**Kick-off: folding hexacopter training airframe**

We supply airframes to drone builders. They add their own rotor drives, battery and flight controller, and sell the aircraft to pilot licence schools. They want a bare six-rotor frame that a trainee can fold for the van. Plan for 2,000 a year. Build cost should stay under EUR 420, with tooling spread over three years.

**What the builders fit**
- Rotor drives, 6 kg in all, clamp on round 40 mm tube ends, with each rotor axis 35 mm in from the end. Propellers are 762 mm, with at least 25 mm between tips. Peak thrust is 150 N a rotor. Their leads, with XT60 plugs, run inside the arms to the hub.
- For transport, a clip screws on near each fold with two M3 screws 35 mm apart.
- The battery weighs 12.5 kg and is 200 mm wide and 110 mm high, held by 25 mm webbing. It gives 58.8 V, 85 A in hover and 200 A peak.
- The flight controller needs a damped M3 pattern, 45 mm square.

**Targets**
- Payload 10 kg, with 280 mm free above the ground for it. Take-off mass 37 kg.
- Bare frame no more than 8.5 kg.
- Folded and bare: inside a 1,250 mm circle and 700 mm high.
- One person opens all six arms in three minutes, without tools. A bare folded arm stays where it is put, however the frame is carried.
- A hand pressing 50 N down on a folded arm's end neither damages nor tips the frame.
- Stands on a 20 degree slope, loaded or not.
- A 3 g landing with all the weight on two legs leaves nothing bent.
- Outdoor use from -10 to 45 °C, in sun and showers.

Schools will repair these themselves, so arms and legs must come off with hand tools. Materials, processes and suppliers are open.

# The design

**Where the rotors put everything**

Take-off mass over six rotors is 37 × 9.81 / 6 = 60 N each in hover, and 150 N at peak. Six rotors on a hexagon stand as far apart as their radius, so 762 mm propellers with 25 mm between tips need at least 787 mm. I take 800, which leaves 38 mm. With the rotor axis 35 mm in from the tube's end, the opened tubes end 835 mm from the centre.

The height builds up from the ground. The battery plate's top is at 327 mm, a 110 mm pack ends at 437, the hub's underside is at 483 and the arm axes are at 520.

**Which way the arms fold**

An arm of 500 mm folded upward would reach 1,020 mm, against a limit of 700. Folded down, its end would hang 20 mm above the floor, with a motor on it. So the arms fold sideways, all clockwise, into a ring. Each pivot is 335 mm out and 27.5 mm to the side of the arm's axis. At 111 degrees the tube passes 11 mm from the next arm's nose, where a heel on the knuckle stops it. The ring fits a circle of about 1,100 mm.

In flight the joint carries 150 N × 0.465 m = 70 N·m. A side latch would leave all of that to the hinge lugs: over a knuckle 32 mm high it is a couple of 2,190 N on nylon faces, and any wear there shows as droop at the rotor. I choose a screw sleeve instead. The fixed half ends in a threaded trough, and the moving half lies in it and completes the cylinder. The sleeve runs over both and wedges them on a cone. Even if the sleeve alone took the moment, its section under the flutes would see about 21 MPa, which glass-filled nylon bears. The thread has a 6 mm pitch, so it clears in about five and a half turns by hand.

Folded, only friction holds the arm. Four disc springs on the pivot pin press the knuckle with about 720 N between a brass bush and a brass nut. Two faces at 4.4 mm radius give 2 × 720 × 4.4 mm × 0.2 to 0.3 = 1.3 to 1.9 N·m, and a bare arm needs about 0.4. A 1 kg motor adds 4.6 N·m, so a fitted arm holds only to about 15 degrees of tilt. That is the transport clip's job, and each hinge carries two M3 inserts 35 mm apart for it.

**Tubes, and what the cost aim decides**

The inner stubs are 40 × 2 mm aluminium 6061-T6. At the middle of the root clamp, where two 8 mm locating holes weaken the tube, the moment is at most 150 N × 0.687 m = 103 N·m. Over the 1,590 mm³ that is left, that is 65 MPa. For the outer tubes I weigh carbon against phenolic laminate, both 40 × 1.5. Carbon is much stiffer, but it would be the dearest item on the list, six times over. Laminate sees 150 N × 0.35 m / 1,683 mm³ = 31 MPa beyond the hinge's spigot, which it can bear. With a modulus near 7,000 MPa it bends about 4 mm in hover. I choose it for the cost, but the arm's resonance with the rotors has to be worked out, and the controller's tuning must show that it can live with it.

**Holding six arms in a moulded hub**

Two plates with spacers would hold the arms, but leave the power board open to rain. At 2,000 a year a moulded PA6-GF30 tub should pay its way and gives floor, bosses, vents and drains in one piece. Two like clamp halves grip each stub, so one mould makes all twelve. A peg in each saddle enters the stub's wall and sets depth and roll, without reaching the bore.

The root moment at the clamp's middle is 150 N × 0.687 m = 103 N·m. Between floor and clamp top, 46 mm apart, that is a shear of 2,240 N. The tub can't take it alone, so a 2.5 mm phenolic ring ties all the clamps' tops. Each of an arm's four M4 screws then bears on the ring with 560 N / (4 × 2.5) = 56 MPa. The holes are 4.3 mm, so that the screws bear early. The price is fit: I estimate that one hub in ten may need easing. That stays open until the hole tolerances of tub, clamps and ring are worked out.

The canopy is ASA, for the sun. It moves differently from the nylon, and its farthest screws are 293 mm apart. Its holes are therefore 4 mm for M3 screws, and the screws are only snugged.

**Standing, landing and carrying the pack**

Vertical legs under the hub would stand 217 mm apart. With the mass at the pack's middle, 382 mm up, they tip at 16 degrees. Splayed 20 degrees, the track is 566 mm. The shorter base is then fore and aft, 235 mm from centre to the feet's contact. Even with the mass as high as the arms, 520 mm, that gives 24 degrees.

Legs and skids are 20 × 2 mm 6061-T6 tube. A 3 g landing on two legs puts 544 N on a foot. The lever to the socket's mouth is 466 × sin 20° = 159 mm, so the leg sees 87 N·m / 464 mm³ = 187 MPa, against a yield of 275. The feet bear up to 170 mm beyond their legs, so a skid sees at most 544 N × 0.170 m = 92 N·m, or 199 MPa. Alone, a leg would yield at about 800 N. The battery plate ties the two sides and should lift that to about 900, still to be tested.

The plate is 4 mm 7075-T6, laser cut, and hangs by four ears from brackets moulded on the upper rungs. Across the long slots 46 mm of metal is left. Pack and payload, 225 N spread over the pack's width, give 8.9 N·m / 123 mm³ = 73 MPa there.

**Two hundred amps in the wet**

The connector sits on one of the front legs. Two 16 mm² leads, 12.5 A/mm² at peak, pass one grommet to M6 terminals on a heavy-copper board. A moulded guard walls the terminals apart, stops the lugs turning and, with its lid, grips the leads. The board stands 15 mm above a drained floor. Its copper, its coating and an XT60 socket in line with each stub aren't in the model yet. The narrowest way through an arm is about 30 mm, and a rubber bung closes the stub's inner end round the leads. The main rail has no fuse, because a blown one drops the aircraft. The pack must bring its own protection, which the builders have yet to confirm.

**Making and assembling**

The repeated nylon pieces are moulded; only seats that must be true are bored or reamed. The sleeve's thread is turned, which keeps an unscrewing core out of its mould. Tubes are sawn and drilled in jigs.

The tub gets its inserts, meshes and grommet, then both gear sides, the board and its leads. Lower clamps go in, the stubs drop on their pegs, and upper clamps and ring follow. All 24 root screws are started before any is tightened. Then come controller deck, battery plate, outer arms and canopy. An outer arm comes off with one pivot pin, from below. A leg slides down out of its pinched socket and rungs once the skid is off and its small screws are undone.

**Check against the brief**

- Rotor tip gap: met, 38 mm against 25.
- Folded size: met, about 1,100 mm circle of 1,250 and 607 mm high of 700.
- Mass: met on estimate, 7.3 kg bare against 8.5; to be weighed. With drives, pack and payload that makes 35.8 kg, within the 37.
- Payload of 10 kg: met by calculation in the plate, 73 MPa of about 500; rungs and brackets to be tested.
- Payload height: met, 318 mm under the bolt heads against 280.
- Pack: met; strap slots are 202 mm apart inside for its 200, and its top is 46 mm below the hub.
- Peak thrust: met by static calculation, 65 MPa of 275 in the stubs, 31 of about 100 in the laminate and 21 of about 100 in the sleeve. Fatigue at holes and thread is still to be calculated; hinge, clamps, root screws and ring to be tested.
- 50 N on a folded arm: it doesn't tip, 13.2 N·m against 16.8. The pivot pin, at an estimated 130 MPa, is to be tested with its lugs.
- Slope: met, 24 degrees against 20.
- 3 g landing: met by calculation in legs, skids and plate with the weight on one side's two legs: 187 and 199 MPa of 275, and 3 × 73 = 219 of about 500. On the two front or rear legs the feet's overhang also twists the gear. If the sockets let the legs turn, one leg takes 544 × 300 / 130 = 1,255 N, above its 900, so their grip must be calculated. That case is to be tested, as are sockets, tees, rungs and hub. The gear has no springs, so harder landings bend legs.
- Bare arm holds: met, 1.3 N·m against 0.4.
- Opening in three minutes: no tools needed; time to be tested. Each folded tube lies across the next arm's nose, so the arms have to be swung out together, with their sleeves run back; how one person does that is still to be settled.
- Clip, controller and tube interfaces: met, with M3 inserts 35 mm apart, M3 holes 45 mm square on rubber mounts, and 40 mm tubes. XT60 plugs fit through the arms; the board's sockets for them are still to be drawn.
- 58.8 V and 200 A: the connector is rated 60 V and 200 A, the terminals 250 A; heating of leads and board to be tested.
- Sun, showers and temperature: to be tested. The open hinges have no seal, so each stub has a drain.
- Hand-tool repair: met for arms and legs.
- Cost: not costed, so the EUR 420 isn't shown; parts, labour and tooling over 6,000 frames must be added up before release. Laminate tubes and ring, like halves from one mould and sawn tube serve it.

The moulds keep some risks: steep shut-offs in clamp and skid tee, and sharp inside corners in tub and canopy. They need easier angles and radii before the tools are cut.

design.py (build123d, millimetres) builds the pieces and their assembly, and ends with product, the parts list, where each made piece names the folder of its shop programs. Its other words: bodies: what moves as one, the first standing still; joins: how the copies of a body hold; joints: a tree, each at 0 in the pose drawn; after: joints that move first; holds_by: the pair that keeps a setting, or hand, or load; stops: copies that meet at the end of a range; cables: drawn only; order: each copy with the way it comes from, and how far; show: about six seconds of the product at work; comes_out: pulls right out; carries: the load of its use; yearly: how many are made in a year; spec: the ratings, loads, sizes and flows of such a product; tools: tool points with their payload. Part 1 of 2:

FILE: design.py
"""Six-arm folding training airframe: moulded hub, six side-folding arms with screw sleeves, skid gear and battery plate."""

import functools
import math

from build123d import *


# ---------------------------------------------------------------- layout
ARMS = range(0, 360, 60)
ARM_Z = 520                      # arm axes above the floor; the hub's pieces measure z from here
PIVOT_R, PIVOT_OFF = 335, 27.5   # fold pivot: along the stub, and to its clockwise side
FOLD = 111
ARM_REACH = 500                  # pivot to tube end; opened, the tube ends lie on a circle of 1670
TUBE_D, TUBE_WALL = 40, 1.5      # the standard 40 mm motor seat
DRAFT = 1
SIDES = (1, -1)
CORNERS = [(sx, sy) for sx in SIDES for sy in SIDES]
M3_CLEAR, M4_CLEAR, M5_CLEAR = 3.4, 4.5, 5.5
M3_INSERT, M4_INSERT = 4, 5      # holes for the stock heat-set inserts
LEAD_IN = 0.6                    # chamfer at the mouth of a moulded seat

# ---------------------------------------------------------------- hub
HUB_R = 167                                # centre to each arm face
FACE_NOSE, FACE_FLANK, FACE_SIDE = 46, 53, 29   # half widths of the arm faces
VALLEY = (139, 65)                         # waist above each leg
HUB_CORNERS = (3, 3, 10, 3)                # radii: side arm, waist, flank, nose
SEAM_Z, DIP_Z = 29, 0                      # seam between tub and canopy: at the sides, at nose and tail
DIP_TOP, DIP_FOOT = 10, 38                 # where the seam starts and ends its fall, beside the arm axis
KNEE_Z, KEEL_Z, KEEL_INSET = -8, -37, 11.5
RAMP_X, RAMP = 118, 12.5                   # the keel rises under the two side arms: where, and degrees
TUB_WALL, LIP_INSET, LIP_H = 3.5, 2.3, 3
FLOOR_Z, FLOOR_T = -23, 3
RIB_T, PAD_HALF = 1.6, 32                  # rib grid under the floor
BAY_Y = 104                                # outer edge of the leg bays
ARM_PORT, PORT_PAD = 22, 52                # a pad carries the wall down round each port, for the collar to seal on
VENTS, VENT_PITCH, VENT_RIB, VENT_TOP, VENT_BACK = 6, 11, 2, -10, 148
VENT_DECK, MESH_T = -7.5, 0.5              # top of the vent boxes, and their mesh
GROMMET_AT, GROMMET_HOLE = (78, -45), 18
BAY_RIB_T, BAY_RIB_H = 2.2, 13             # ribs that carry each leg socket's four screws
DRAINS, DRAIN_D = [*((sx * 9, sy * 95) for sx, sy in CORNERS), (0, 30), (0, -30)], 3   # let out spray that comes through the vents

SHELL_T, SKIRT_T = 2.2, 2                  # canopy walls
SKIRT_PROUD = 0.6                          # the skirt laps past the tub, so that it clears the lip when the nylon swells
CROWN, CROWN_R = 87, 303                   # spine: height, and radius of its arch from nose to tail
GULLY, GULLY_R = 79, 385
RIDGE, RIDGE_R = 83, 335
RIDGE_X, RIDGE_TOE = 87, 0.11              # the ridges close toward the tail
FOOT_X, FOOT_TOE = 110, 0.05
WING, WING_R, WING_PITCH, WING_FALL = 55, 1700, 0.06, 0.19
RIM_BEVEL = 4
CANOPY_SCREWS = [(sx * x, sy * y) for x, y in ((40, 141), (122, 71)) for sx, sy in CORNERS]
CANOPY_HOLE, POST_HOLE = 4, 3.8            # in the canopy and in the tie plate: room for the mouldings to shrink and swell differently
WELL_D = 6.5                               # DIN 974 counterbore for M3, so that a head has as much room as its shank
WELL_WALL, WELL_FLOOR = 1.2, 2.5
SEAL_INSET, GASKET_W, GASKET_T, GASKET_SET = 8, 5, 2, 1.35

CLAMP_R, CLAMP_L, CLAMP_W, CLAMP_GAP = 113, 64, 59, 0.8     # root clamps
CLAMP_PITCH, CLAMP_SPAN = 54, 49
CLAMP_H = -FLOOR_Z
CLAMP_SCREWS, CLAMP_HOLE = [(sx * CLAMP_PITCH / 2, sy * CLAMP_SPAN / 2) for sx, sy in CORNERS], 4.3   # close clearance in the tie plate and at each half's back, where the screws bear the arm's shear
DOWELS, DOWEL_D, DOWEL_H, DOWEL_PLAY = [(0, s * CLAMP_SPAN / 2) for s in SIDES], 4.2, 2.5, 0.2        # pips locate each half on the floor and on its mate
KEY_D, KEY_H = 8, 1.5                                       # a peg in each saddle sets the stub's depth and roll, and leaves its bore free
TIE_T, TIE_INSET, TIE_OPENING = 2.5, 5, 156
TIE_TOP = CLAMP_H + TIE_T
MOUNTS = [(sx * 78, sy * 45) for sx, sy in CORNERS]         # the controller deck stands between the arms, and leaves their sockets open to a hand
MOUNT_D, MOUNT_H, DECK_T, DECK_PAD, DECK_ARM, DECK_HOLES = 8, 8, 2.5, 62, 14, 45
BOARD_D, BOARD_T, BOARD_Z, BOARD_SCREW_R = 116, 2, -8, 51   # its sockets lie level with the stubs' bores
BOARD_TOP = BOARD_Z + BOARD_T
FUSE_AT, FUSE_HOLE = (0, 34.5), 2.7                         # under the fuse holder's middle
LEAD_WAY = -30                                              # the leads come in between two arms
TERMINAL_OFF, TERMINAL_W, TERMINAL_H = 13, 16, 12           # to each side of that way
TERMINAL_PINS, TERMINAL_HOLE = [(2.54 * (i - 2.5), 2.54 * (j - 2.5)) for i in range(6) for j in range(6)], 1.5
RING_LUG_T, RING_LUG_L, RING_LUG_BARREL = 2, 26, 8.4
LUG_AXIS = RING_LUG_BARREL / 2 + 0.2
GUARD_BACK, GUARD_FRONT, GUARD_HALF, GUARD_H, GUARD_WALL = -11.5, 21, 24, 21.5, 2.4   # walls round and between the terminals
GUARD_SCREWS, GUARD_BOSS = (BOARD_SCREW_R, -16), 8
CRADLE_OFF, CRADLE_HALF, CRADLE_T, LEAD_GRIP = 8.5, 14.5, 3.4, 0.6                    # the guard's lid presses both leads into cradles
COLLAR_D, COLLAR_L, KNURLS = 51, 10, 60
COLLAR_SQUEEZE = 0.3
BUNG_L, BUNG_RIM, BUNG_WALL, BUNG_SKIN, BUNG_HOLE, BUNG_GRIP = 8, 1.2, 2, 1, 12, 0.4   # closes each stub's inner end round the motor's leads

# ---------------------------------------------------------------- fold hinge: x runs along the arm from the pivot
STUB_L, STUB_WALL, STUB_END = 246, 2, -9
STUB_DRAIN = -80                                            # underneath: lets out what runs in at an open hinge
SOCKET_D, SOCKET_START, SOCKET_BORE, THROAT_D = 45, -68, 40.2, 36
RIVETS_X, RIVET_HOLE, RIVET_SEAT = (-57, -27), 3.3, 23.3
PORT_X, PORT_D, PORT_CAP, PORT_SEAT = -42, 10, 15, 22.8
BLOCK_BACK, BLOCK_FRONT, BLOCK_SIDE, BLOCK_H, CLIP_PITCH = -5, 7, 27, 46, 35
LUG_IN, LUG_OUT, LUG_R, LUG_BACK = 17.5, 24.5, 8, -20
JAW_BACK, HOOP_RIBS = -7, ((-18, 26), (-9, 25))
HEEL_L, HEEL_H, HEEL_T, STOP_T = 15, 26, (7, 3.5), 3.6      # the knuckle's heel, and the wall between the lugs on whose edge it stops
NOSE_R, NOSE_CONE, NOSE_END, NOSE_TIP_R, NOSE_EDGE = 22, 49, 59.5, 20.3, -6
TROUGH_R = 18.15
PITCH, THREAD_H, THREAD_CREST, THREAD_FIRST, THREAD_TURNS = 6, 1.7, 1.4, 14, 6
THREAD_PLAY = 0.25
PLUG_BORE, NEST_R, TUBE_START, SPIGOT_D, SPIGOT_L = 30, 18, 60, 36.7, 55
CHEEK_T, WEB_CORE = 4.6, (6.6, -21.2)
GLUE_GROOVES, GLUE_GROOVE = (78, 92, 106), (3, 0.4)         # the epoxy keys into the spigot
TUBE_PIN_X, TUBE_PIN = 65.5, (4, 5)                         # two flush spring pins tie tube and plug together under the sleeve's neck
KNUCKLE_R, KNUCKLE_H = 7, 32
# Four disc springs in series, 4.4 free and 3.2 flat, clamp the knuckle between bush and nut with 720 N: 1.3 to 1.9 N m of friction
DISCS, DISC, DISC_FREE, PACK_H = 4, (14, 7.2, 0.8), 1.1, 3.6
NUT_D, NUT_FLANGE, NUT_FACE, NUT_PRESS = 11, (13, 1), 24.8, 0.05   # knurled and pressed into the upper lug
NUT_M, NUT_PITCH, NUT_PILOT, NUT_RELIEF = 5, 0.8, 2.5, (5.1, 0.8)  # the pin's shank seats in the nut, clear of its thread's run-out
NUT_L = NUT_FACE - KNUCKLE_H / 2
NUT_THREAD = NUT_L - NUT_PILOT - NUT_RELIEF[1]
BUSH_AF, BUSH_L, BUSH_PLAY, BUSH_CHAMFER = 10, 9, 0.1, 0.7  # a hexagon: it slides in the lower lug, but can't turn with the knuckle
PACK_TOP = -KNUCKLE_H / 2 - BUSH_L
PIN_D, PIN_SHANK, PIN_THREAD, PIN_HEAD, PIN_KEY = 7, 6.94, 6, (11.5, 3.5), (4, 2.4)
PIN_GRIP = KNUCKLE_H / 2 + NUT_PILOT - PACK_TOP + PACK_H
SLEEVE_MOUTH, SLEEVE_L, SLEEVE_D, FLUTES = 13.5, 60.5, 54, 30
TAKE_UP = 1.5                                               # the sleeve can run this much further, to wedge a slack or worn cone
SLEEVE_SHOULDER, NECK_START, NECK_D, NECK_BORE = 54, 66, 49, 40.4
SLEEVE_RELIEF = NOSE_CONE - 1.5 * PITCH
RING_X, RING_CORD, RING_GROOVE = 71, 1.5, (42.4, 2)         # friction ring
SLEEVE_TURNS = 8                                            # from locked to clear of the nose

# ---------------------------------------------------------------- landing gear: x square to the legs, y along the skid, z up the leg
TRACK, LEG_SPAN, SPLAY = 566, 130, 20
LEG_D, LEG_L, LEG_START = 20, 490, 13
LEG_WALL = 2                                                # a leg yields at about 900 N on its foot, ten times its share of the take-off weight
EYE_BORE, EYE_DRAFT = LEG_D + 0.1, 0.7                      # slit eyes slide on, and are then drawn shut
SKID_L, FOOT_D, FOOT_L, FOOT_END = 472, 30, 50, 5
SKID_Z = FOOT_D / 2
EYE_D, EYE_H, SLIT = 25, 25, 1.5
TEE_L, TEE_H, TEE_BOLT, TEE_SEAT = 36, 35, 23, 12.5
TEE_GAP = 0.5                                               # between the halves of a tee
LOWER_RUNG, UPPER_RUNG, SPARE_HOLE = 137, 353, 305
BEAM_W, BEAM_H, PINCH_OFF = 9, 15, 16.5
EYE_SEAT = EYE_D / 2 + 0.3                                  # for the screw that sets the upper rung's height
BRACKET_W, BRACKET_IN, BRACKET_HEEL, BRACKET_FLOOR = 14, 7, 8, 5
BRACKET_TIP, BRACKET_ROOT = 13, 5                           # a bracket's cheeks: above the plate at their tips, and above the eye's middle
NUT_SLOT = 8.1                                              # between the cheeks, across the flats of the plate's M5 nut
LEG_TOP = (ARM_Z + FLOOR_Z - FLOOR_T - SKID_Z) / math.cos(math.radians(SPLAY))
LEG_TOP_X = TRACK / 2 - LEG_TOP * math.sin(math.radians(SPLAY))
SHOE_L, SHOE_D, SHOE_T, SHOE_PINCH = 44, 26, 4, (-35, -16)
SHOE_SEAT = LEG_START + LEG_L - LEG_TOP
SHOE_SCREWS = [(sx * 12, sy * 19) for sx, sy in CORNERS]
SHOE_PILOT = (16.4, 1.5)                                    # a ring under the tub enters each socket's throat
SHOE_SIGHT = (2, -27)                                       # a hole in the socket's rib, through which the leg is seen
PINCH_X, PINCH_W = -15.5, 11
PLATE_Z, PLATE_W, PLATE_L, PLATE_EAR, PLATE_SCREW_X = 327, 244, 226, 150, 141
PLATE_T = 4                                                 # bears the pack and payload at over 4 g
PLATE_SLOTS, PLATE_SLOT, STRAP_SLOTS, STRAP_SLOT = (48, 78), (180, 9), (14, 103), (35, 4)
HOLDER_AT, HOLDER_H, HOLDER_L, HOLDER_PINCH = 434, 39, 34, 12
PLUG_X, PLUG_W, PLUG_H, PLUG_L, PLUG_LEADS = 19, 12, 33, 46, 15
LEAD_D = 7                                                  # 16 mm2 thin-wall silicone cable


# ================================================================ shape helpers
def tan(degrees):
    return math.tan(math.radians(degrees))


def spun(x, y, degrees):
    c, s = math.cos(math.radians(degrees)), math.sin(math.radians(degrees))
    return x * c - y * s, x * s + y * c


def outline(points, radius=0, on=Plane.XY):
    """A polygon, its corners rounded by one radius or by one each."""
    radii = list(zip(points, radius if isinstance(radius, list) else [radius] * len(points)))
    anticlockwise = sum(a[0] * b[1] - a[1] * b[0] for a, b in zip(points, points[1:] + points[:1])) > 0
    with BuildSketch(on) as sketch:
        Polygon(*(points if anticlockwise else points[::-1]), align=None)
        for size in sorted({r for _, r in radii if r}):
            fillet([sketch.vertices().sort_by_distance(p)[0] for p, r in radii if r == size], size)
    return sketch.sketch


def oblong(x0, x1, y0, y1, radius=0, on=Plane.XY):
    return outline([(x0, y0), (x1, y0), (x1, y1), (x0, y1)], radius, on)


def peg(at, way, d, length, draft=0):
    """A round boss or hole from a point along a direction; with draft it narrows on the way."""
    plane = Plane(at, z_dir=way)
    return Solid.make_cone(d / 2, d / 2 - length * tan(draft), length, plane) if draft else Solid.make_cylinder(d / 2, length, plane)


def lathed(profile):
    """A body of revolution about x through (x, radius) points."""
    return Solid.revolve(outline(profile, on=Plane.XY).face(), 360, Axis((0, 0, 0), (1, 0, 0))).rotate(Axis.X, 180)


def drafted(sketch, amount, draft=DRAFT, both=False):
    """A prism that narrows away from its sketch."""
    with BuildPart() as part:
        extrude(sketch, amount, taper=draft, both=both)
    return part.part


def tube_seat(d, length, on=Plane.XY, draft=0):
    """A round seat that lies evenly about a plane, with a lead-in at each mouth; with draft it is narrowest in the middle."""
    half = length / 2
    r = d / 2 + (half - LEAD_IN) * tan(draft)
    side = [(0, half + 1), (r + LEAD_IN, half + 1), (r + LEAD_IN, half), (r, half - LEAD_IN)]
    waist = [(d / 2, 0)] if draft else []
    return Solid.revolve(outline(side + waist + [(x, -z) for x, z in reversed(side)], on=Plane.XZ).face(), 360, Axis.Z).moved(on.location)


def knurl(d, x):
    """The section of a finely ribbed band at x."""
    return outline([spun(d / 2 - 0.7 * (k % 2), 0, k * 180 / KNURLS) for k in range(2 * KNURLS)], on=Plane.YZ.offset(x))


def thread_turn(x, inner, outer, crest, sweep_angle):
    """Part of a turn of the 60 degree lock thread about x, which passes +y at x."""
    root = crest + 2 * (outer - inner) * tan(30)
    lead = PITCH * sweep_angle / 360
    section = outline([(inner, -root / 2), (outer, -crest / 2), (outer, crest / 2), (inner, root / 2)], on=Plane.XZ).face()
    turn = Solid.sweep(section, Wire([Edge.make_helix(PITCH, lead, inner)]), is_frenet=True)
    return turn.moved(Plane.YZ.offset(x - lead / 2).location * Rot(0, 0, -sweep_angle / 2))


# ================================================================ hub
def plan(inset, z):
    """The hub's outline at height z, set in from the seam."""
    quarter = [(HUB_R, FACE_SIDE), VALLEY, spun(HUB_R, -FACE_FLANK, 60), spun(HUB_R, FACE_NOSE, 60)]
    half = quarter + [(-x, y) for x, y in reversed(quarter)]
    ring = [Vector(p) for p in half + [(-x, -y) for x, y in half]]
    inward = [Vector(0, 0, 1).cross(b - a).normalized() for a, b in zip(ring, ring[1:] + ring[:1])]
    points = [p + (a + b) * (inset / (1 + a.dot(b))) for p, a, b in zip(ring, inward[-1:] + inward[:-1], inward)]
    return outline([(p.X, p.Y) for p in points], 2 * [*HUB_CORNERS, *reversed(HUB_CORNERS)], Plane.XY.offset(z))


def banded(*levels):
    """A body through the hub's outline at (inset, z) levels."""
    return Solid.make_loft([plan(inset, z).face().outer_wire() for inset, z in levels], ruled=True)


def tub_body(wall=0, top=SEAM_Z + 2 * LIP_H, bottom=KEEL_Z):
    """The tub's outer skin, or the skin that lies a wall's thickness within it."""
    knee = (SEAM_Z - KNEE_Z) * tan(DRAFT)
    keel = knee + (KEEL_INSET - knee) * (KNEE_Z - bottom) / (KNEE_Z - KEEL_Z)
    return banded((keel + wall, bottom), (knee + wall, KNEE_Z), ((SEAM_Z - top) * tan(DRAFT) + wall, top))


def below_seam(lift=0, reach=260):
    """All that lies under the seam, which falls between the arms at nose and tail."""
    def dip(side, z):
        apex = 2 * side
        x, y = spun(2 * reach, side, 60)
        return outline([(0, apex), (x, y), (-x, y)], on=Plane.XY.offset(z + lift)).face().outer_wire()

    run = (DIP_FOOT - DIP_TOP) / (SEAM_Z - DIP_Z)
    notch = Solid.make_loft([dip(DIP_FOOT, DIP_Z), dip(DIP_TOP - run, SEAM_Z + 1)], ruled=True)
    return Solid.make_box(2 * reach, 2 * reach, reach, Plane((-reach, -reach, SEAM_Z + lift - reach))).cut(notch, notch.rotate(Axis.Z, 180))


def arm_port(angle, reach=240):
    """The opening for one stub. Those of the four slanted arms are drawn along y, so they are oval."""
    if angle % 180 == 0:
        return peg((*spun(reach, 0, angle), 0), (*spun(-1, 0, angle), 0), 2 * ARM_PORT + 2, reach - HUB_R + 12, 0.7)
    x, y = spun(HUB_R - 2.5, 0, angle)
    way = math.copysign(1, y)
    ovals = [Wire([Edge.make_ellipse(ARM_PORT + grow, ARM_PORT - 2.5 + grow, Plane((x, way * at, 0), x_dir=(0, 0, 1), z_dir=(0, way, 0)))]) for at, grow in ((abs(y) - 25, -0.3), (reach, 1.1))]
    within = Solid.make_box(100, 200, 100, Plane((HUB_R - 112, -100, -50))).rotate(Axis.Z, angle)
    return Solid.make_loft(ovals, ruled=True).cut(within)


def arm_face(sunk):
    """The plane of the drafted wall at the first arm, sunk by so much; its z points outward."""
    return Plane((HUB_R - sunk, 0, SEAM_Z), x_dir=(0, 1, 0), z_dir=(1, 0, -tan(DRAFT)))


def leg_bay(sx, sy, grow=0):
    """The plan of the recess for one leg socket, at the keel."""
    side = PAD_HALF + RIB_T / 2 - grow
    edge = BAY_Y + grow
    points = [(side / tan(30), side), (200, side), (200, edge), (edge * tan(30) + side / math.cos(math.radians(30)), edge)]
    return [(sx * x, sy * y) for x, y in points]


ROOT_SCREWS = [spun(CLAMP_R + x, y, a) for a in ARMS for x, y in CLAMP_SCREWS]
ROOT_DOWELS = [spun(CLAMP_R + x, y, a) for a in ARMS for x, y in DOWELS]
RIM_SCREWS = [spun(BOARD_SCREW_R, 0, LEAD_WAY + a) for a in ARMS[1:]]
BOARD_SCREWS = RIM_SCREWS + [spun(x, 0, LEAD_WAY) for x in GUARD_SCREWS]
GEAR_SCREWS = [(sx * (LEG_TOP_X + x), sy * LEG_SPAN / 2 + y) for sx, sy in CORNERS for x, y in SHOE_SCREWS]
TERMINALS = [spun(0, s * TERMINAL_OFF, LEAD_WAY) for s in SIDES]   # plus, minus
VENT_HALF = (VENTS * VENT_PITCH - VENT_RIB) / 2
UP, DOWN = (0, 0, 1), (0, 0, -1)


def make_hub_tub():
    under = FLOOR_Z - FLOOR_T
    depth = under - KEEL_Z
    keel, floor = Plane.XY.offset(KEEL_Z - 1), Plane.XY.offset(under)

    def rib(x0, x1, y0, y1):
        return drafted(oblong(x0, x1, y0, y1, on=floor.offset(1)), -depth - 3, 0.7)

    with BuildPart() as hollows:  # the pockets between the ribs under the floor
        add(banded((KEEL_INSET + RIB_T, KEEL_Z - 1), (KEEL_INSET + RIB_T + 0.25, under)))
        half = RIB_T / 2 + 0.15
        hexagon = PAD_HALF / tan(30)
        with Locations(*[Rot(0, 0, a) for a in ARMS]):
            add(rib(0, HUB_R, -half, half), mode=Mode.SUBTRACT)
            for r in (hexagon, CLAMP_R - CLAMP_PITCH / 2, CLAMP_R, CLAMP_R + CLAMP_PITCH / 2):
                add(rib(r - half, r + half, -PAD_HALF, PAD_HALF), mode=Mode.SUBTRACT)
        with Locations(Rot(0, 0, 0), Rot(0, 0, 180)):
            for side in SIDES:
                add(rib(hexagon, HUB_R, side * PAD_HALF - half, side * PAD_HALF + half).rotate(Axis.Z, 90 - 30 * side), mode=Mode.SUBTRACT)
            add(rib(-half, half, 2 * PAD_HALF, VENT_BACK), mode=Mode.SUBTRACT)
            add(rib(-28, 28, CLAMP_R - half, CLAMP_R + half), mode=Mode.SUBTRACT)
            add(rib(-VENT_HALF - 2.4, VENT_HALF + 2.4, VENT_BACK - 2.2, HUB_R), mode=Mode.SUBTRACT)
        for sx, sy in CORNERS:
            add(drafted(outline(leg_bay(sx, sy, RIB_T + 0.4), on=floor.offset(1)), -depth - 3, 0.7), mode=Mode.SUBTRACT)
        add([peg((x, y, under + 1), DOWN, 9.6, depth + 3, DRAFT) for x, y in ROOT_SCREWS + CANOPY_SCREWS[:4]], mode=Mode.SUBTRACT)
        add(peg((0, 0, under + 1), DOWN, 6, depth + 3, DRAFT), mode=Mode.SUBTRACT)

    with BuildPart() as room:  # the inside, less its bosses and vent boxes
        add(tub_body(TUB_WALL, SEAM_Z + 3 * LIP_H, FLOOR_Z))
        add([peg((x, y, FLOOR_Z - 1), UP, 8.6, BOARD_Z - FLOOR_Z + 1, DRAFT) for x, y in BOARD_SCREWS], mode=Mode.SUBTRACT)
        pip = DOWEL_D + 2 * CLAMP_H * tan(0.6) - DOWEL_PLAY
        add([peg((x, y, FLOOR_Z), UP, pip, DOWEL_H, 5) for x, y in ROOT_DOWELS], mode=Mode.SUBTRACT)
        add([peg((x, y, FLOOR_Z - 1), UP, 10, 10, DRAFT) for x, y in GEAR_SCREWS], mode=Mode.SUBTRACT)
        half, (across, along) = BAY_RIB_T / 2, SHOE_SCREWS[0]
        ribs = [(x - half, x + half, PAD_HALF - 1, BAY_Y) for x in (LEG_TOP_X - across, LEG_TOP_X + across)]
        ribs += [(LEG_TOP_X - across, HUB_R, y - half, y + half) for y in (LEG_SPAN / 2 - along, LEG_SPAN / 2 + along)]
        add([drafted(oblong(sx * x0, sx * x1, sy * y0, sy * y1, on=Plane.XY.offset(FLOOR_Z - 1)), BAY_RIB_H + 1, 0.7) for x0, x1, y0, y1 in ribs for sx, sy in CORNERS], mode=Mode.SUBTRACT)
        with Locations(Rot(0, 0, 0), Rot(0, 0, 180)):
            add(drafted(oblong(-VENT_HALF - 2.4, VENT_HALF + 2.4, VENT_BACK - 2.2, HUB_R + 5, 2, Plane.XY.offset(FLOOR_Z - 1)), VENT_DECK - FLOOR_Z + 1), mode=Mode.SUBTRACT)

    with BuildPart() as vents:  # a sunk frame with six upright slots, open at the top into the hub
        lean = (VENT_TOP - KEEL_Z + 8) * tan(DRAFT)
        frame = outline([(-VENT_HALF - lean, KEEL_Z - 8), (VENT_HALF + lean, KEEL_Z - 8), (VENT_HALF, VENT_TOP), (-VENT_HALF, VENT_TOP)], 4, Plane.XZ.offset(VENT_BACK + 4))
        extrude(frame, 20)
        add(tub_body(1.2, bottom=KEEL_Z - 9), mode=Mode.SUBTRACT)
        slot = (VENT_PITCH - VENT_RIB) / 2
        with GridLocations(VENT_PITCH, 0, VENTS, 1):
            add(drafted(oblong(-slot, slot, -HUB_R - 5, -VENT_BACK, on=keel), VENT_TOP - 1 - KEEL_Z + 1, 0.6))
            add(drafted(oblong(1 - slot, slot - 1, -VENT_BACK - 11, -VENT_BACK - 2, 1, Plane.XY.offset(VENT_TOP - 2)), 6))

    with BuildPart() as pad:
        add(peg((HUB_R, 0, 0), (-1, 0, 0), PORT_PAD, KEEL_INSET))
        split(bisect_by=arm_face(0.05), keep=Keep.BOTTOM)

    with BuildPart() as tub:
        add(tub_body() & below_seam())
        add([pad.part.rotate(Axis.Z, a) for a in ARMS])
        add(banded((LIP_INSET - 0.35, DIP_Z - 2), (LIP_INSET, SEAM_Z + 2 * LIP_H)) & below_seam(LIP_H))
        add(room.part, mode=Mode.SUBTRACT)
        add([peg((x, y, FLOOR_Z - 1), UP, 9.4, 2 * CLAMP_H + 1, 0.7) for x, y in CANOPY_SCREWS])
        add(hollows.part, mode=Mode.SUBTRACT)
        add([drafted(outline(leg_bay(sx, sy), on=keel), depth + 1) for sx, sy in CORNERS], mode=Mode.SUBTRACT)
        pilot, high = SHOE_PILOT
        for top in [(sx * LEG_TOP_X, sy * LEG_SPAN / 2, under) for sx, sy in CORNERS]:
            add(peg(top, DOWN, pilot, high, 10).cut(peg(top, DOWN, pilot - 4, high, -10)))
        ramp = outline([(RAMP_X - 5, KEEL_Z - 5 * tan(RAMP)), (RAMP_X + 60, KEEL_Z - 5), (RAMP_X + 60, KEEL_Z + 60 * tan(RAMP))], on=Plane.XZ)
        with Locations(Rot(0, 0, 0), Rot(0, 0, 180)):
            add([vents.part, drafted(ramp, LEG_SPAN / 2, 0, both=True)], mode=Mode.SUBTRACT)
        add([arm_port(a) for a in ARMS], mode=Mode.SUBTRACT)
        add([peg((x, y, FLOOR_Z + 1), DOWN, M4_INSERT, 12) for x, y in ROOT_SCREWS], mode=Mode.SUBTRACT)
        add([peg((x, y, under - 1), UP, M4_INSERT, 11) for x, y in GEAR_SCREWS], mode=Mode.SUBTRACT)
        add([peg((x, y, BOARD_Z), DOWN, M3_INSERT, 7) for x, y in BOARD_SCREWS], mode=Mode.SUBTRACT)
        add([peg((x, y, BOARD_Z), DOWN, M3_INSERT - 0.1, BOARD_Z - FLOOR_Z, 0.7) for x, y in BOARD_SCREWS], mode=Mode.SUBTRACT)
        add([peg((x, y, CLAMP_H), DOWN, M3_INSERT, 7) for x, y in CANOPY_SCREWS], mode=Mode.SUBTRACT)
        add([peg((x, y, KEEL_Z - 1), UP, 5.7, CLAMP_H - 10 - KEEL_Z + 1, 0.7) for x, y in CANOPY_SCREWS], mode=Mode.SUBTRACT)
        add([peg((*at, under - 1), UP, d, FLOOR_T + 2) for at, d in [(GROMMET_AT, GROMMET_HOLE), *((at, DRAIN_D) for at in DRAINS)]], mode=Mode.SUBTRACT)
    return tub.part


def roof_line(y, drop=0):
    """Half a section of the canopy's top at y: crown, gully, ridge, foot of the flank and wing, as (x, z)."""
    def arch(top, radius):
        return top - y * y / (2 * radius) - drop

    ridge_x, foot_x = RIDGE_X - RIDGE_TOE * y - drop / 2, FOOT_X - FOOT_TOE * y - drop / 2
    wing = arch(WING, WING_R) - WING_PITCH * y
    return [(0, arch(CROWN, CROWN_R)), (0.64 * ridge_x, arch(GULLY, GULLY_R)), (ridge_x, arch(RIDGE + 0.5, RIDGE_R)), (foot_x, wing), (foot_x + 80, wing - 80 * WING_FALL)]


def roof(drop=0):
    """The body under the canopy's top surface."""
    sections = []
    for y in range(-180, 181, 45):
        crown, gully, ridge, foot, tip = (Vector(x, y, z) for x, z in roof_line(y, drop))
        rise = ridge + (gully - ridge) * 0.12 + Vector(0, 0, -0.08) * (ridge.Z - gully.Z)
        fall, sweep_in, wing = ridge + (foot - ridge) * 0.12, ridge + (foot - ridge) * 0.75, foot + (tip - foot) * 0.07
        base = Vector(tip.X, y, DIP_Z - 30)
        right = [Edge.make_bezier(rise, ridge, fall), Edge.make_line(fall, sweep_in), Edge.make_bezier(sweep_in, foot, wing), Edge.make_line(wing, tip), Edge.make_line(tip, base)]
        left = [e.mirror(Plane.YZ) for e in right]
        other = lambda p: Vector(-p.X, p.Y, p.Z)
        spine = Edge.make_spline([other(rise), other(gully), crown, gully, rise], tangents=[other(rise - ridge), ridge - rise], parameters=[0, 0.165, 0.5, 0.835, 1])
        sections.append(Wire([spine, *right, Edge.make_line(base, other(base)), *reversed(left)]))
    return Solid.make_loft(sections)


def roof_height(x, y):
    line = roof_line(y)
    (x0, z0), (x1, z1) = next(pair for pair in zip(line, line[1:]) if abs(x) <= pair[1][0])
    return z0 + (z1 - z0) * (abs(x) - x0) / (x1 - x0)


@functools.cache
def canopy_body(wall=0):
    """The canopy's outer form, or the form a wall's thickness within it: a skirt, a bevelled rim and the arched top."""
    def level(inset, height):
        edges = []
        for edge, guide in zip(plan(inset, 0).face().outer_wire().order_edges(), plan(RIM_BEVEL, 0).face().outer_wire().order_edges()):
            spans = 2 + int(guide.length // 16)
            steps = [k / spans for k in range(spans + 1)]
            edges.append(Edge.make_spline([edge @ t + Vector(0, 0, height((guide @ t).X, (guide @ t).Y)) for t in steps], parameters=steps))
        return Wire(edges)

    skirt = SKIRT_T * wall / SHELL_T - SKIRT_PROUD
    foot, shoulder = DIP_Z - 5 - wall, 1.3 * RIM_BEVEL + wall / 2
    walls = Solid.make_loft([
        level(skirt + (foot - SEAM_Z) * tan(DRAFT), lambda x, y: foot),
        level(skirt + 0.3, lambda x, y: roof_height(x, y) - shoulder),
        level(skirt + 0.3 + 2.2 * RIM_BEVEL, lambda x, y: roof_height(x, y) - shoulder + 3 * RIM_BEVEL),
        level(skirt + 3 * RIM_BEVEL, lambda x, y: CROWN + 20)], ruled=True)
    return walls & roof(wall)


def make_canopy():
    seal_z = TIE_TOP + GASKET_SET
    with BuildPart() as room:  # the inside, less the sealing rib and the screw bosses
        add(canopy_body(SHELL_T))
        add(banded((SEAL_INSET - 0.7, seal_z), (SEAL_INSET - 1.3, CROWN)).cut(banded((SEAL_INSET + 0.7, seal_z), (SEAL_INSET + 1.3, CROWN))), mode=Mode.SUBTRACT)
        add([peg((x, y, TIE_TOP), UP, WELL_D + 2 * WELL_WALL, 50, -0.6) for x, y in CANOPY_SCREWS], mode=Mode.SUBTRACT)
    with BuildPart() as canopy:
        add(canopy_body())
        add(below_seam(0.2).cut(banded((TIE_INSET, KEEL_Z), (TIE_INSET, CROWN))), mode=Mode.SUBTRACT)
        add(room.part, mode=Mode.SUBTRACT)
        add([peg((x, y, TIE_TOP + WELL_FLOOR), UP, WELL_D, 50, -0.6) for x, y in CANOPY_SCREWS], mode=Mode.SUBTRACT)
        add([peg((x, y, TIE_TOP - 1), UP, CANOPY_HOLE, 5) for x, y in CANOPY_SCREWS], mode=Mode.SUBTRACT)
    return canopy.part


def make_tie_plate():
    with BuildPart() as plate:
        extrude(plan(TIE_INSET, 0), TIE_T)
        with BuildSketch():
            Circle(TIE_OPENING / 2)
            with Locations(*ROOT_SCREWS):
                Circle(CLAMP_HOLE / 2)
            with Locations(*CANOPY_SCREWS):
                Circle(POST_HOLE / 2)
            with Locations(*MOUNTS):
                Circle(M3_CLEAR / 2)
        extrude(amount=TIE_T, mode=Mode.SUBTRACT)
    return plate.part


def make_gasket():  # keeps splashes at the seam off the deck; the tub below is vented and drained
    with BuildPart() as gasket:
        extrude(plan(SEAL_INSET - GASKET_W / 2, 0), GASKET_T)
        extrude(plan(SEAL_INSET + GASKET_W / 2, 0), GASKET_T, mode=Mode.SUBTRACT)
    return gasket.part


def make_vent_mesh():
    with BuildPart() as mesh:
        extrude(oblong(-VENT_HALF - 1, VENT_HALF + 1, -7.5, 7.5, 2), MESH_T)
    return mesh.part


def make_controller_deck():
    with BuildPart() as deck:
        with BuildSketch() as sketch:
            Rectangle(DECK_PAD, DECK_PAD)
            for x, y in MOUNTS[:2]:
                SlotCenterToCenter(2 * math.hypot(x, y), DECK_ARM, rotation=math.degrees(math.atan2(y, x)))
            fillet([v for v in sketch.vertices() if abs(v.X) < DECK_PAD / 2 + 1], 1.6)
            with Locations(*MOUNTS):
                Circle(M3_CLEAR / 2, mode=Mode.SUBTRACT)
            with GridLocations(DECK_HOLES, DECK_HOLES, 2, 2):
                Circle(M3_CLEAR / 2, mode=Mode.SUBTRACT)
        extrude(amount=DECK_T)
    return deck.part


def make_power_board():
    with BuildPart() as board:
        with BuildSketch():
            Circle(BOARD_D / 2)
            with Locations(*BOARD_SCREWS):
                Circle(1.6, mode=Mode.SUBTRACT)
            with Locations(FUSE_AT):
                Circle(FUSE_HOLE / 2, mode=Mode.SUBTRACT)
            with Locations(*[Vector(at) + Vector(spun(*pin, LEAD_WAY)) for at in TERMINALS for pin in TERMINAL_PINS]):
                Circle(TERMINAL_HOLE / 2, mode=Mode.SUBTRACT)
        extrude(amount=BOARD_T)
    return board.part


def make_lug_guard():
    """Stands on the board, x along the leads: a cell for each terminal, a notch that keeps each lug from turning, and a cradle for each lead."""
    (front, back), wall = GUARD_SCREWS, GUARD_WALL
    with BuildPart() as guard:
        extrude(oblong(GUARD_BACK, GUARD_FRONT, -GUARD_HALF, GUARD_HALF, 3), GUARD_H, taper=0.6)
        extrude(oblong(back, front, -wall / 2, wall / 2), GUARD_H, taper=0.6)
        extrude(oblong(front - CRADLE_T / 2, front + CRADLE_T / 2, -CRADLE_HALF, CRADLE_HALF), GUARD_H, taper=0.6)
        add([peg((x, 0, 0), UP, GUARD_BOSS, GUARD_H, 0.6) for x in GUARD_SCREWS])
        for s in SIDES:
            extrude(oblong(GUARD_BACK + wall, GUARD_FRONT - wall, s * wall / 2, s * (GUARD_HALF - wall), 1), GUARD_H, taper=-0.6, mode=Mode.SUBTRACT)
            for x, y, z, d in ((GUARD_FRONT, TERMINAL_OFF, TERMINAL_H + LUG_AXIS, RING_LUG_BARREL + 0.4), (front, CRADLE_OFF, GUARD_H + LEAD_GRIP - LEAD_D / 2, LEAD_D)):
                with BuildSketch(Plane.YZ.offset(x)):
                    with BuildLine(Location((s * y, z))):
                        ThreePointArc((-d / 2, 0), (0, -d / 2), (d / 2, 0))
                        Polyline((d / 2, 0), (d / 2 + 0.2, d), (-d / 2 - 0.2, d), (-d / 2, 0))
                    make_face()
                extrude(amount=wall + 1, both=True, mode=Mode.SUBTRACT)
        add([peg((x, 0, 0), UP, M3_CLEAR, GUARD_H, -0.6) for x in GUARD_SCREWS], mode=Mode.SUBTRACT)
    return guard.part


def make_guard_lid():
    front, back = GUARD_SCREWS
    side = [(back - 5, 7), (GUARD_BACK, GUARD_HALF), (GUARD_FRONT, GUARD_HALF), (front - 10, CRADLE_HALF), (front + 5, CRADLE_HALF)]
    with BuildPart() as lid:
        extrude(outline(side + [(x, -y) for x, y in reversed(side)], 3), DECK_T)
        add([peg((x, 0, 0), UP, M3_CLEAR, DECK_T) for x in GUARD_SCREWS], mode=Mode.SUBTRACT)
    return lid.part


def make_root_clamp():
    split, x, y = CLAMP_GAP / 2, CLAMP_L / 2, CLAMP_W / 2
    with BuildPart() as pockets:
        for x0, x1 in ((2.4 - x, -15.5), (-13.5, -1), (1, 13.5), (15.5, x - 2.4)):
            for y0, y1 in ((7, y - 2.4), (2.4 - y, -7)):
                extrude(oblong(x0, x1, y0, y1, on=Plane.XY.offset(CLAMP_H)), split + 2.4 - CLAMP_H, taper=DRAFT)
        add(peg((-x, 0, 0), (1, 0, 0), TUBE_D + 5.6, CLAMP_L), mode=Mode.SUBTRACT)
        add([peg((u, v, 0), UP, 10, CLAMP_H + 1, DRAFT) for u, v in CLAMP_SCREWS + DOWELS], mode=Mode.SUBTRACT)
    with BuildPart() as clamp:
        extrude(oblong(-x, x, -y, y, 4, Plane.XY.offset(split)), CLAMP_H - split, taper=DRAFT)
        add(pockets.part, mode=Mode.SUBTRACT)
        add(tube_seat(TUBE_D, CLAMP_L, Plane.YZ), mode=Mode.SUBTRACT)
        add(peg((0, 0, TUBE_D / 2 + 1), DOWN, KEY_D, KEY_H + 1, 3))
        add([peg((u, v, CLAMP_H), DOWN, CLAMP_HOLE, CLAMP_H, -0.6) for u, v in CLAMP_SCREWS], mode=Mode.SUBTRACT)
        pip, socket = DOWELS
        add(peg((*pip, split), DOWN, DOWEL_D - DOWEL_PLAY / 2, CLAMP_GAP + DOWEL_H, 5))
        add([peg((*socket, 0), UP, DOWEL_D, CLAMP_H, -0.6), peg((*pip, CLAMP_H), DOWN, DOWEL_D + 2 * CLAMP_H * tan(0.6), CLAMP_H - split - 2.4, 0.6)], mode=Mode.SUBTRACT)
    return clamp.part


def make_root_collar():
    bore, spigot, rim = TUBE_D / 2 - 0.5, TUBE_D / 2 + 0.75, COLLAR_D / 2
    with BuildPart() as collar:
        add(peg((0, 0, 0), (-1, 0, 0), COLLAR_D + 0.2, 2))
        split(bisect_by=arm_face(HUB_R + COLLAR_SQUEEZE))   # the face that seals leans with the wall
        loft([knurl(COLLAR_D, 0), knurl(COLLAR_D - 0.4, COLLAR_L - 2)], ruled=True)
        add(lathed([(-2.5, 0), (-2.5, spigot), (0, spigot), (0, rim - 1.2), (COLLAR_L - 1, rim - 1.2), (COLLAR_L, rim - 2.2), (COLLAR_L, 0)]))
        add(lathed([(-3, 0), (-3, bore), (COLLAR_L - 0.8, bore), (COLLAR_L, bore + 0.8), (COLLAR_L, 0)]), mode=Mode.SUBTRACT)
    return collar.part


def make_stub_bung():
    """Its rim covers the stub's sawn edge; the hole in its skin stretches over an XT60 plug."""
    seat, floor = TUBE_D / 2 - STUB_WALL + BUNG_GRIP, BUNG_L - BUNG_SKIN
    mouth = seat - BUNG_WALL
    with BuildPart() as bung:
        add(lathed([(-BUNG_RIM, mouth + 0.8), (-BUNG_RIM, TUBE_D / 2 - 0.2), (0, TUBE_D / 2 - 0.2), (0, seat), (BUNG_L - 1.5, seat), (BUNG_L, seat - 1),
                    (BUNG_L, BUNG_HOLE / 2), (floor, BUNG_HOLE / 2), (floor, mouth - 1), (floor - 1, mouth), (0, mouth)]))
    return bung.part


# ================================================================ arm
RADIALS = [(0, 0, 1), (0, 1, 0), (0, 0, -1), (0, -1, 0)]
FLANKS = RADIALS[1::2]


def make_stub():
    start = STUB_END - STUB_L
    with BuildPart() as stub:
        add(lathed([(start, TUBE_D / 2 - STUB_WALL), (start, TUBE_D / 2), (STUB_END, TUBE_D / 2), (STUB_END, TUBE_D / 2 - STUB_WALL)]))
        add([peg((x, 0, 0), way, RIVET_HOLE, TUBE_D) for x in RIVETS_X for way in RADIALS], mode=Mode.SUBTRACT)
        add(peg((PORT_X, 0, -TUBE_D), UP, PORT_D, 2 * TUBE_D), mode=Mode.SUBTRACT)
        add(peg((CLAMP_R - PIVOT_R, 0, -TUBE_D), UP, KEY_D, 2 * TUBE_D), mode=Mode.SUBTRACT)
        add(peg((STUB_DRAIN, 0, 0), DOWN, DRAIN_D, TUBE_D), mode=Mode.SUBTRACT)
    return stub.part


def make_arm_tube():
    with BuildPart() as tube:
        add(lathed([(TUBE_START, TUBE_D / 2 - TUBE_WALL), (TUBE_START, TUBE_D / 2), (ARM_REACH, TUBE_D / 2), (ARM_REACH, TUBE_D / 2 - TUBE_WALL)]))
        add([peg((TUBE_PIN_X, 0, 0), way, TUBE_PIN[0], TUBE_D) for way in FLANKS], mode=Mode.SUBTRACT)
    return tube.part


def threaded_barrel(start, turns, sweep_angle, about):
    """The cylinder, thread and cone that the nose and the plug's cheek share between them; the thread is centred on one side."""
    with BuildPart() as barrel:
        add(lathed([(start, 0), (start + 0.8, NOSE_R), (NOSE_CONE, NOSE_R), (NOSE_END - 0.3, NOSE_TIP_R + 0.05), (NOSE_END, TROUGH_R - 1), (NOSE_END, 0)]))
        add([thread_turn(THREAD_FIRST + (k + about / 360) * PITCH, NOSE_R - 0.3, NOSE_R + THREAD_H, THREAD_CREST, sweep_angle).rotate(Axis.X, about) for k in range(turns)])
    return barrel.part


def trough(reach=60):
    """The open channel of the nose, in which the plug lies."""
    flare = TROUGH_R + reach * tan(0.7)
    with BuildPart() as channel:
        with BuildSketch(Plane.YZ):
            with BuildLine():
                ThreePointArc((0, TROUGH_R), (TROUGH_R, 0), (0, -TROUGH_R))
                Polyline((0, -TROUGH_R), (-reach, -flare), (-reach, flare), (0, TROUGH_R))
            make_face()
        extrude(amount=NOSE_END + 4)
        split(bisect_by=Plane((BLOCK_FRONT - 0.3, 0, 0), z_dir=(1, -tan(0.7), 0)))
    return channel.part


def jaw(x0, x1, y0, reach=60):
    """The room between the lugs, from y0 outward."""
    def height(y):
        return LUG_IN - (y + PIVOT_OFF) * tan(0.7)

    lean = (reach + y0) * tan(0.7)
    mouths = [oblong(x0 - grow, x1 + grow, -height(y), height(y), on=Plane.XZ.offset(-y)).face().outer_wire() for y, grow in ((y0, 0), (-reach, lean))]
    return Solid.make_loft(mouths, ruled=True)

@functools.cache
def hinge_socket_moulding():
    radius, side = SOCKET_D / 2, -PIVOT_OFF - LUG_R
    with BuildPart() as nose:
        add(threaded_barrel(0, THREAD_TURNS, 240, 0))
        extrude(outline([(NOSE_EDGE - 1, 0), (NOSE_EDGE + 0.5, 30), (-40, 30), (-40, -30), (NOSE_EDGE + 0.5, -30)], on=Plane.YZ), NOSE_END, mode=Mode.SUBTRACT)

    with BuildPart() as lug:  # a fan of ribs runs from the pivot to the socket
        with BuildSketch(Plane.XY.offset(LUG_IN - 1)) as top:
            Polygon((BLOCK_FRONT + 0.5, side), (BLOCK_FRONT + 0.5, 6), (BLOCK_BACK + 1, 6), (BLOCK_BACK + 1, -1), (LUG_BACK, -9), (LUG_BACK, side), align=None)
            fillet(top.vertices().sort_by_distance((LUG_R, side))[0], LUG_R - 0.3)
            fillet(top.vertices().sort_by_distance((LUG_BACK, side))[0], 3)
        extrude(amount=LUG_OUT - LUG_IN + 1, taper=DRAFT)
        with BuildSketch(Plane.XY.offset(LUG_OUT)):
            Polygon((LUG_BACK + 1.7, side + 1.7), (-5, side + 1.7), (-5, -PIVOT_OFF - 0.7), (LUG_BACK + 1.7, -PIVOT_OFF - 0.7), align=None)
            Polygon((LUG_BACK + 1.7, -PIVOT_OFF + 0.7), (-5, -PIVOT_OFF + 0.7), (-5, -25.5), (LUG_BACK + 1.7, -19), align=None)
            Polygon((LUG_BACK + 1.7, -17.4), (-4, -24.4), (-14.2, -7.8), (LUG_BACK + 1.7, -10), align=None)
            Polygon((-12.9, -7.1), (-3, -23.2), (-3, -1.9), align=None)
            Polygon((-1.5, -22), (5.7, -22), (5.7, 4.3), (-1.5, 4.3), align=None)
            with Locations((0, -PIVOT_OFF)):
                Circle(LUG_R, mode=Mode.SUBTRACT)
        extrude(amount=-3, mode=Mode.SUBTRACT)
        add(jaw(LUG_BACK - 1, BLOCK_FRONT + 3, -11), mode=Mode.SUBTRACT)

    with BuildPart() as socket:
        add(lathed([(SOCKET_START, 0), (SOCKET_START, radius - 0.6), (SOCKET_START + 0.6, radius), (0, radius), (0, 0)]))
        for x, crest in HOOP_RIBS:  # between the lugs
            add(lathed([(x - 1.2, 0), (x - 1.2, radius - 1), (x - 0.7, crest), (x + 0.7, crest), (x + 1.2, radius - 1), (x + 1.2, 0)]) & Solid.make_box(60, 40, 2 * LUG_IN + 1, Plane((-30, -50, -LUG_IN - 0.5))))
        extrude(oblong(LUG_BACK + 2, JAW_BACK - 2, -1, 1, on=Plane.XZ.offset(radius - 2)), 4.2)
        extrude(oblong(-HEEL_L - 0.2, STOP_T - HEEL_L - 0.2, -LUG_IN - 1, LUG_IN + 1, on=Plane.XZ.offset(8)), PIVOT_OFF - 8, taper=0.7)
        extrude(oblong(BLOCK_BACK, BLOCK_FRONT, -12, BLOCK_SIDE), BLOCK_H / 2, both=True, taper=0.7)
        add(nose.part)
        add([lug.part, lug.part.mirror(Plane.XY)])
        add([peg(Vector(x, 0, 0) + Vector(way) * (radius - 1.5), way, 10, RIVET_SEAT - radius + 1.5, 15) for x in RIVETS_X for way in RADIALS])
        add([peg((PORT_X, 0, s * (radius - 2)), (0, 0, s), PORT_CAP + 1, PORT_SEAT - radius + 2, 10) for s in SIDES])
        for s, turn in CORNERS:  # the ring round each port is notched
            extrude(oblong(-PORT_CAP, PORT_CAP, -1, 1).rotate(Axis.Z, 45 * turn).moved(Pos(PORT_X, 0, s * PORT_SEAT)), 0.7, dir=(0, 0, -s), mode=Mode.SUBTRACT)
        add([trough(), jaw(JAW_BACK, BLOCK_FRONT + 3, -8)], mode=Mode.SUBTRACT)
        for z0, z1 in ((0.9, 13.6), (-13.6, -0.9)):  # the block's side is cored down to the bore's wall
            add(drafted(oblong(BLOCK_BACK + 2.8, BLOCK_FRONT - 2, z0, z1, on=Plane.XZ.offset(-BLOCK_SIDE)), 13).cut(peg((BLOCK_BACK, 0, 0), (1, 0, 0), THROAT_D + 6, 20)), mode=Mode.SUBTRACT)
        for s in SIDES:  # the insert holes run on, to core the block's corners
            mouth = (1, BLOCK_SIDE, s * CLIP_PITCH / 2)
            add([peg(mouth, (0, -1, 0), M3_INSERT, 6.5), peg(mouth, (0, -1, 0), M3_INSERT - 0.1, 17, 0.7)], mode=Mode.SUBTRACT)
            extrude(oblong(-1.2, 5.4, -9, 4, on=Plane.XY.offset(s * LUG_OUT)), -s * 4.4, taper=DRAFT, mode=Mode.SUBTRACT)
        add(socket_core(), mode=Mode.SUBTRACT)
        add(peg((0, -PIVOT_OFF, NUT_FACE - NUT_FLANGE[1]), UP, NUT_FLANGE[0] + 0.2, 2), mode=Mode.SUBTRACT)
        add(peg((0, -PIVOT_OFF, LUG_OUT), DOWN, NUT_D - 1, LUG_OUT - LUG_IN + 1, DRAFT), mode=Mode.SUBTRACT)
        with BuildSketch(Plane((0, -PIVOT_OFF, 0.2 - LUG_IN))):
            RegularPolygon((BUSH_AF + BUSH_PLAY) / 2, 6, major_radius=False, rotation=30)
        extrude(amount=LUG_IN - LUG_OUT - 1, taper=-0.6, mode=Mode.SUBTRACT)
    return socket.part


def socket_core():
    """The drafted core through the socket; the stub's seat is bored out of it."""
    seat = SOCKET_BORE / 2 - 0.05
    return lathed([(SOCKET_START, 0), (SOCKET_START, seat + 0.65), (SOCKET_START + 0.7, seat), (STUB_END, seat - (STUB_END - SOCKET_START) * tan(0.55)),
                   (STUB_END, THROAT_D / 2), (BLOCK_FRONT, THROAT_D / 2 - 0.25), (BLOCK_FRONT, 0)])


def make_hinge_socket():
    with BuildPart() as socket:
        add(hinge_socket_moulding())
        add(peg((STUB_END, 0, 0), (-1, 0, 0), SOCKET_BORE, STUB_END - SOCKET_START), mode=Mode.SUBTRACT)
        add([peg((x, 0, 0), way, RIVET_HOLE, TUBE_D) for x in RIVETS_X for way in RADIALS], mode=Mode.SUBTRACT)
        add(peg((PORT_X, 0, -TUBE_D), UP, PORT_D, 2 * TUBE_D), mode=Mode.SUBTRACT)
        add(peg((0, -PIVOT_OFF, KNUCKLE_H / 2), UP, NUT_D, NUT_L), mode=Mode.SUBTRACT)
    return socket.part


def plug_core(grow=0, reach=0):
    """The plug's bore: it narrows to the middle from both ends, and swells behind the cheek to keep the wall even."""
    start, end, bore, swell = -reach, TUBE_START + SPIGOT_L + reach, PLUG_BORE / 2 + grow, NOSE_R - CHEEK_T - 0.3 + grow
    with BuildPart() as core:
        add(lathed([(start, 0), (start, swell + (NOSE_CONE - start) * tan(0.7)), (NOSE_CONE, swell), (NOSE_END - 3, bore - 0.3), (NOSE_END - 3, 0)]))
        split(bisect_by=Plane((0, NOSE_EDGE - 3.2 + grow, 0), z_dir=(-tan(0.7), -1, 0)))
        add(lathed([(start, 0), (start, bore + (TUBE_START - start) * tan(0.6)), (TUBE_START, bore), (end, bore + (end - TUBE_START) * tan(0.6)), (end, 0)]))
    return core.part


def hinge_plug_moulding():
    def heel(back, out):  # measured from the pivot with the arm folded, when the heel's flat lies on the stop wall
        x, y = spun(-back, -out, FOLD)
        return x, y - PIVOT_OFF

    end, spigot, (width, depth) = TUBE_START + SPIGOT_L, SPIGOT_D / 2, GLUE_GROOVE
    grooves = [p for x in GLUE_GROOVES for p in ((x - width / 2, spigot), (x - width / 2 + depth, spigot - depth), (x + width / 2 - depth, spigot - depth), (x + width / 2, spigot))]
    with BuildPart() as cheek:  # completes the nose to a full threaded cylinder, and ends in the tube's shoulder
        add(threaded_barrel(BLOCK_FRONT + 0.3, THREAD_TURNS - 1, 170, 180))
        add(peg((TUBE_START, 0, 0), (-1, 0, 0), TUBE_D - 0.2, 3))
        extrude(outline([(NOSE_EDGE - 0.1, 0), (NOSE_EDGE - 1.2, 30), (40, 30), (40, -30), (NOSE_EDGE - 1.2, -30)], on=Plane.YZ), end, mode=Mode.SUBTRACT)
    with BuildPart() as plug:
        add(lathed([(BLOCK_FRONT - 0.3, 0), (BLOCK_FRONT + 0.5, NEST_R), (TUBE_START - 0.3, NEST_R), (TUBE_START - 0.2, spigot), *grooves, (end - 1, spigot), (end, spigot - 0.8), (end, 0)]))
        add(cheek.part)
        add([peg((0, -PIVOT_OFF, 0), (0, 0, s), 2 * KNUCKLE_R, KNUCKLE_H / 2, 0.7) for s in SIDES])
        front = SLEEVE_MOUTH - TAKE_UP  # the bore hollows this web, leaving gussets from the knuckle to the plug's top and bottom
        web = [(-1.5, -PIVOT_OFF + 5), (5, -PIVOT_OFF - 0.5), (front, -23), (front, -9.5), (BLOCK_FRONT - 0.5, -9.5)]
        extrude(outline(web), KNUCKLE_H / 2 - 0.5, both=True, taper=0.7)
        add([peg((*WEB_CORE, s * KNUCKLE_H / 2), (0, 0, -s), 4.6, KNUCKLE_H / 2 - 1.2, 0.7) for s in SIDES], mode=Mode.SUBTRACT)  # cored against voids
        extrude(outline([heel(0, 0), heel(HEEL_L, 0), heel(HEEL_L, HEEL_T[1]), heel(1, HEEL_T[0] - 0.3)]), HEEL_H / 2, both=True, taper=0.6)
        add(plug_core(), mode=Mode.SUBTRACT)
        add([peg((0, -PIVOT_OFF, 0), (0, 0, s), PIN_D - 0.7, KNUCKLE_H / 2, -0.6) for s in SIDES], mode=Mode.SUBTRACT)
    return plug.part


def make_hinge_plug():
    with BuildPart() as plug:
        add(hinge_plug_moulding())
        add(peg((0, -PIVOT_OFF, -KNUCKLE_H), UP, PIN_D, 2 * KNUCKLE_H), mode=Mode.SUBTRACT)
        add([peg((TUBE_PIN_X, 0, 0), way, TUBE_PIN[0], TUBE_D) for way in FLANKS], mode=Mode.SUBTRACT)
    return plug.part


def sleeve_grip():
    """The sleeve's outside, solid."""
    radius, end = SLEEVE_D / 2, SLEEVE_MOUTH + SLEEVE_L
    shoulder = radius - (SLEEVE_SHOULDER - SLEEVE_MOUTH) * tan(0.6)
    with BuildPart() as grip:
        add(lathed([(SLEEVE_MOUTH, 0), (SLEEVE_MOUTH, radius), (SLEEVE_SHOULDER, shoulder), (NECK_START, NECK_D / 2 + 0.2), (NECK_START, NECK_D / 2 - 1.3),
                    (end - 0.6, NECK_D / 2 - 1.4), (end, NECK_D / 2 - 2), (end, 0)]))
        loft([knurl(NECK_D, NECK_START), knurl(NECK_D - 0.4, end - 1)], ruled=True)
        flute = peg((SLEEVE_MOUTH + 2.5, radius + 0.9, 0), (1, -tan(0.6), 0), 3.4, NECK_START - SLEEVE_MOUTH - 3, -0.3)
        add([flute.rotate(Axis.X, (k + 0.5) * 360 / FLUTES) for k in range(FLUTES)], mode=Mode.SUBTRACT)
    return grip.part


def sleeve_bore():
    """The turned inside as (x, radius): lead-in, thread core, relief, locking cone, neck and ring groove."""
    core, root, neck, end = NOSE_R + THREAD_PLAY, NOSE_R + THREAD_H + THREAD_PLAY + 0.15, NECK_BORE / 2, SLEEVE_MOUTH + SLEEVE_L
    slope = (NOSE_R - NOSE_TIP_R) / (NOSE_END - NOSE_CONE)
    groove, width = RING_GROOVE
    return [(SLEEVE_MOUTH, core + 1), (SLEEVE_MOUTH + 1, core), (SLEEVE_RELIEF, core), (SLEEVE_RELIEF, root), (NOSE_CONE, root), (NOSE_CONE, NOSE_R + 0.02),
            (NOSE_CONE + (NOSE_R + 0.02 - neck) / slope, neck), (RING_X - width / 2, neck), (RING_X - width / 2, groove / 2), (RING_X + width / 2, groove / 2), (RING_X + width / 2, neck), (end, neck)]


SLEEVE_CREST = THREAD_CREST + 0.2   # width of the female thread's groove at its floor


def make_lock_sleeve():  # the thread is turned after moulding, for want of an unscrewing core
    with BuildPart() as sleeve:
        add(sleeve_grip())
        add(lathed([(SLEEVE_MOUTH, 0), *sleeve_bore(), (SLEEVE_MOUTH + SLEEVE_L, 0)]), mode=Mode.SUBTRACT)
        for k in range(-1, THREAD_TURNS - 1):
            for half in (0, 1):
                turn = thread_turn(THREAD_FIRST + (k + half / 2) * PITCH, NOSE_R - 0.1, NOSE_R + THREAD_H + THREAD_PLAY, SLEEVE_CREST, 180)
                add(turn.rotate(Axis.X, 180 * half), mode=Mode.SUBTRACT)
    return sleeve.part


def make_pivot_bush():
    with BuildPart() as bush:
        with BuildSketch():
            RegularPolygon(BUSH_AF / 2, 6, major_radius=False)
        extrude(amount=BUSH_L)
        corner = BUSH_AF / 2 + 1
        revolve(outline([(PIN_D / 2, 0), (corner, 0), (corner, BUSH_L - BUSH_CHAMFER), (corner - BUSH_CHAMFER, BUSH_L), (PIN_D / 2, BUSH_L)], on=Plane.XZ), Axis.Z, mode=Mode.INTERSECT)
    return bush.part


def make_pivot_nut():
    """Stands on its flange; its far end is one of the knuckle's two friction faces."""
    (flange, t), body = NUT_FLANGE, (NUT_D + NUT_PRESS) / 2
    with BuildPart() as nut:
        revolve(outline([(NUT_M / 2, 0), (flange / 2, 0), (flange / 2, t), (body, t), (body, NUT_L - 0.5), (body - 0.3, NUT_L), (NUT_M / 2, NUT_L)], on=Plane.XZ), Axis.Z)
        add([peg((0, 0, NUT_L), DOWN, PIN_D, NUT_PILOT), peg((0, 0, NUT_L), DOWN, NUT_RELIEF[0], NUT_L - NUT_THREAD)], mode=Mode.SUBTRACT)
    return nut.part


def make_pivot_pin():  # a shoulder screw with an M5 end
    (head, high), shank, tip = PIN_HEAD, PIN_SHANK / 2, -PIN_GRIP - PIN_THREAD
    with BuildPart() as pin:
        revolve(outline([(0, high), (head / 2 - 0.5, high), (head / 2, high - 0.5), (head / 2, 0), (shank, 0), (shank, 0.5 - PIN_GRIP), (shank - 0.3, -PIN_GRIP),
                         (NUT_M / 2, -PIN_GRIP), (NUT_M / 2, tip), (0, tip)], on=Plane.XZ), Axis.Z)
        with BuildSketch(Plane.XY.offset(high)):
            RegularPolygon(PIN_KEY[0] / 2, 6, major_radius=False)
        extrude(amount=-PIN_KEY[1], mode=Mode.SUBTRACT)
    return pin.part


def make_port_plug():
    stem, barb, grip = PORT_D / 2 + 0.15, PORT_D / 2 + 0.7, PORT_SEAT - TUBE_D / 2 + STUB_WALL + 0.6   # the barb catches inside the stub
    depth = grip + 2
    with BuildPart() as plug:
        revolve(outline([(0, 1.5), (PORT_CAP / 2 - 0.8, 1.5), (PORT_CAP / 2, 0.7), (PORT_CAP / 2, 0), (stem, 0), (stem, -grip), (barb, -grip), (barb, -grip - 0.4), (stem - 0.6, -depth),
                         (stem - 1.8, -depth), (stem - 2, -0.5), (0, -0.5)], on=Plane.XZ), Axis.Z)
    return plug.part


# ================================================================ landing gear
def seat_core(mouth, seat, throat):
    """A leg's seat along z as it is cored: lead-in, draft, flat shoulder and throat."""
    r, inner = LEG_D / 2 - 0.05, LEG_D / 2 - 1.5
    profile = [(0, mouth), (EYE_BORE / 2 + LEAD_IN, mouth), (r, mouth + LEAD_IN + 0.1), (r - (seat - mouth) * tan(EYE_DRAFT), seat), (inner, seat), (inner - 0.3, throat), (0, throat)]
    return Solid.revolve(outline(profile, on=Plane.XZ).face(), 360, Axis.Z)


def make_leg():
    with BuildPart() as leg:
        add(peg((0, 0, LEG_START), UP, LEG_D, LEG_L))
        add(peg((0, 0, LEG_START), UP, LEG_D - 2 * LEG_WALL, LEG_L), mode=Mode.SUBTRACT)
        add(peg((-LEG_D, 0, TEE_BOLT), (1, 0, 0), 3.2, 2 * LEG_D), mode=Mode.SUBTRACT)
        add([peg((0, 0, z), (1, 0, 0), 3, LEG_D) for z in (SPARE_HOLE, UPPER_RUNG)], mode=Mode.SUBTRACT)   # M3, in the outer wall only: a landing stretches the inner one
    return leg.part
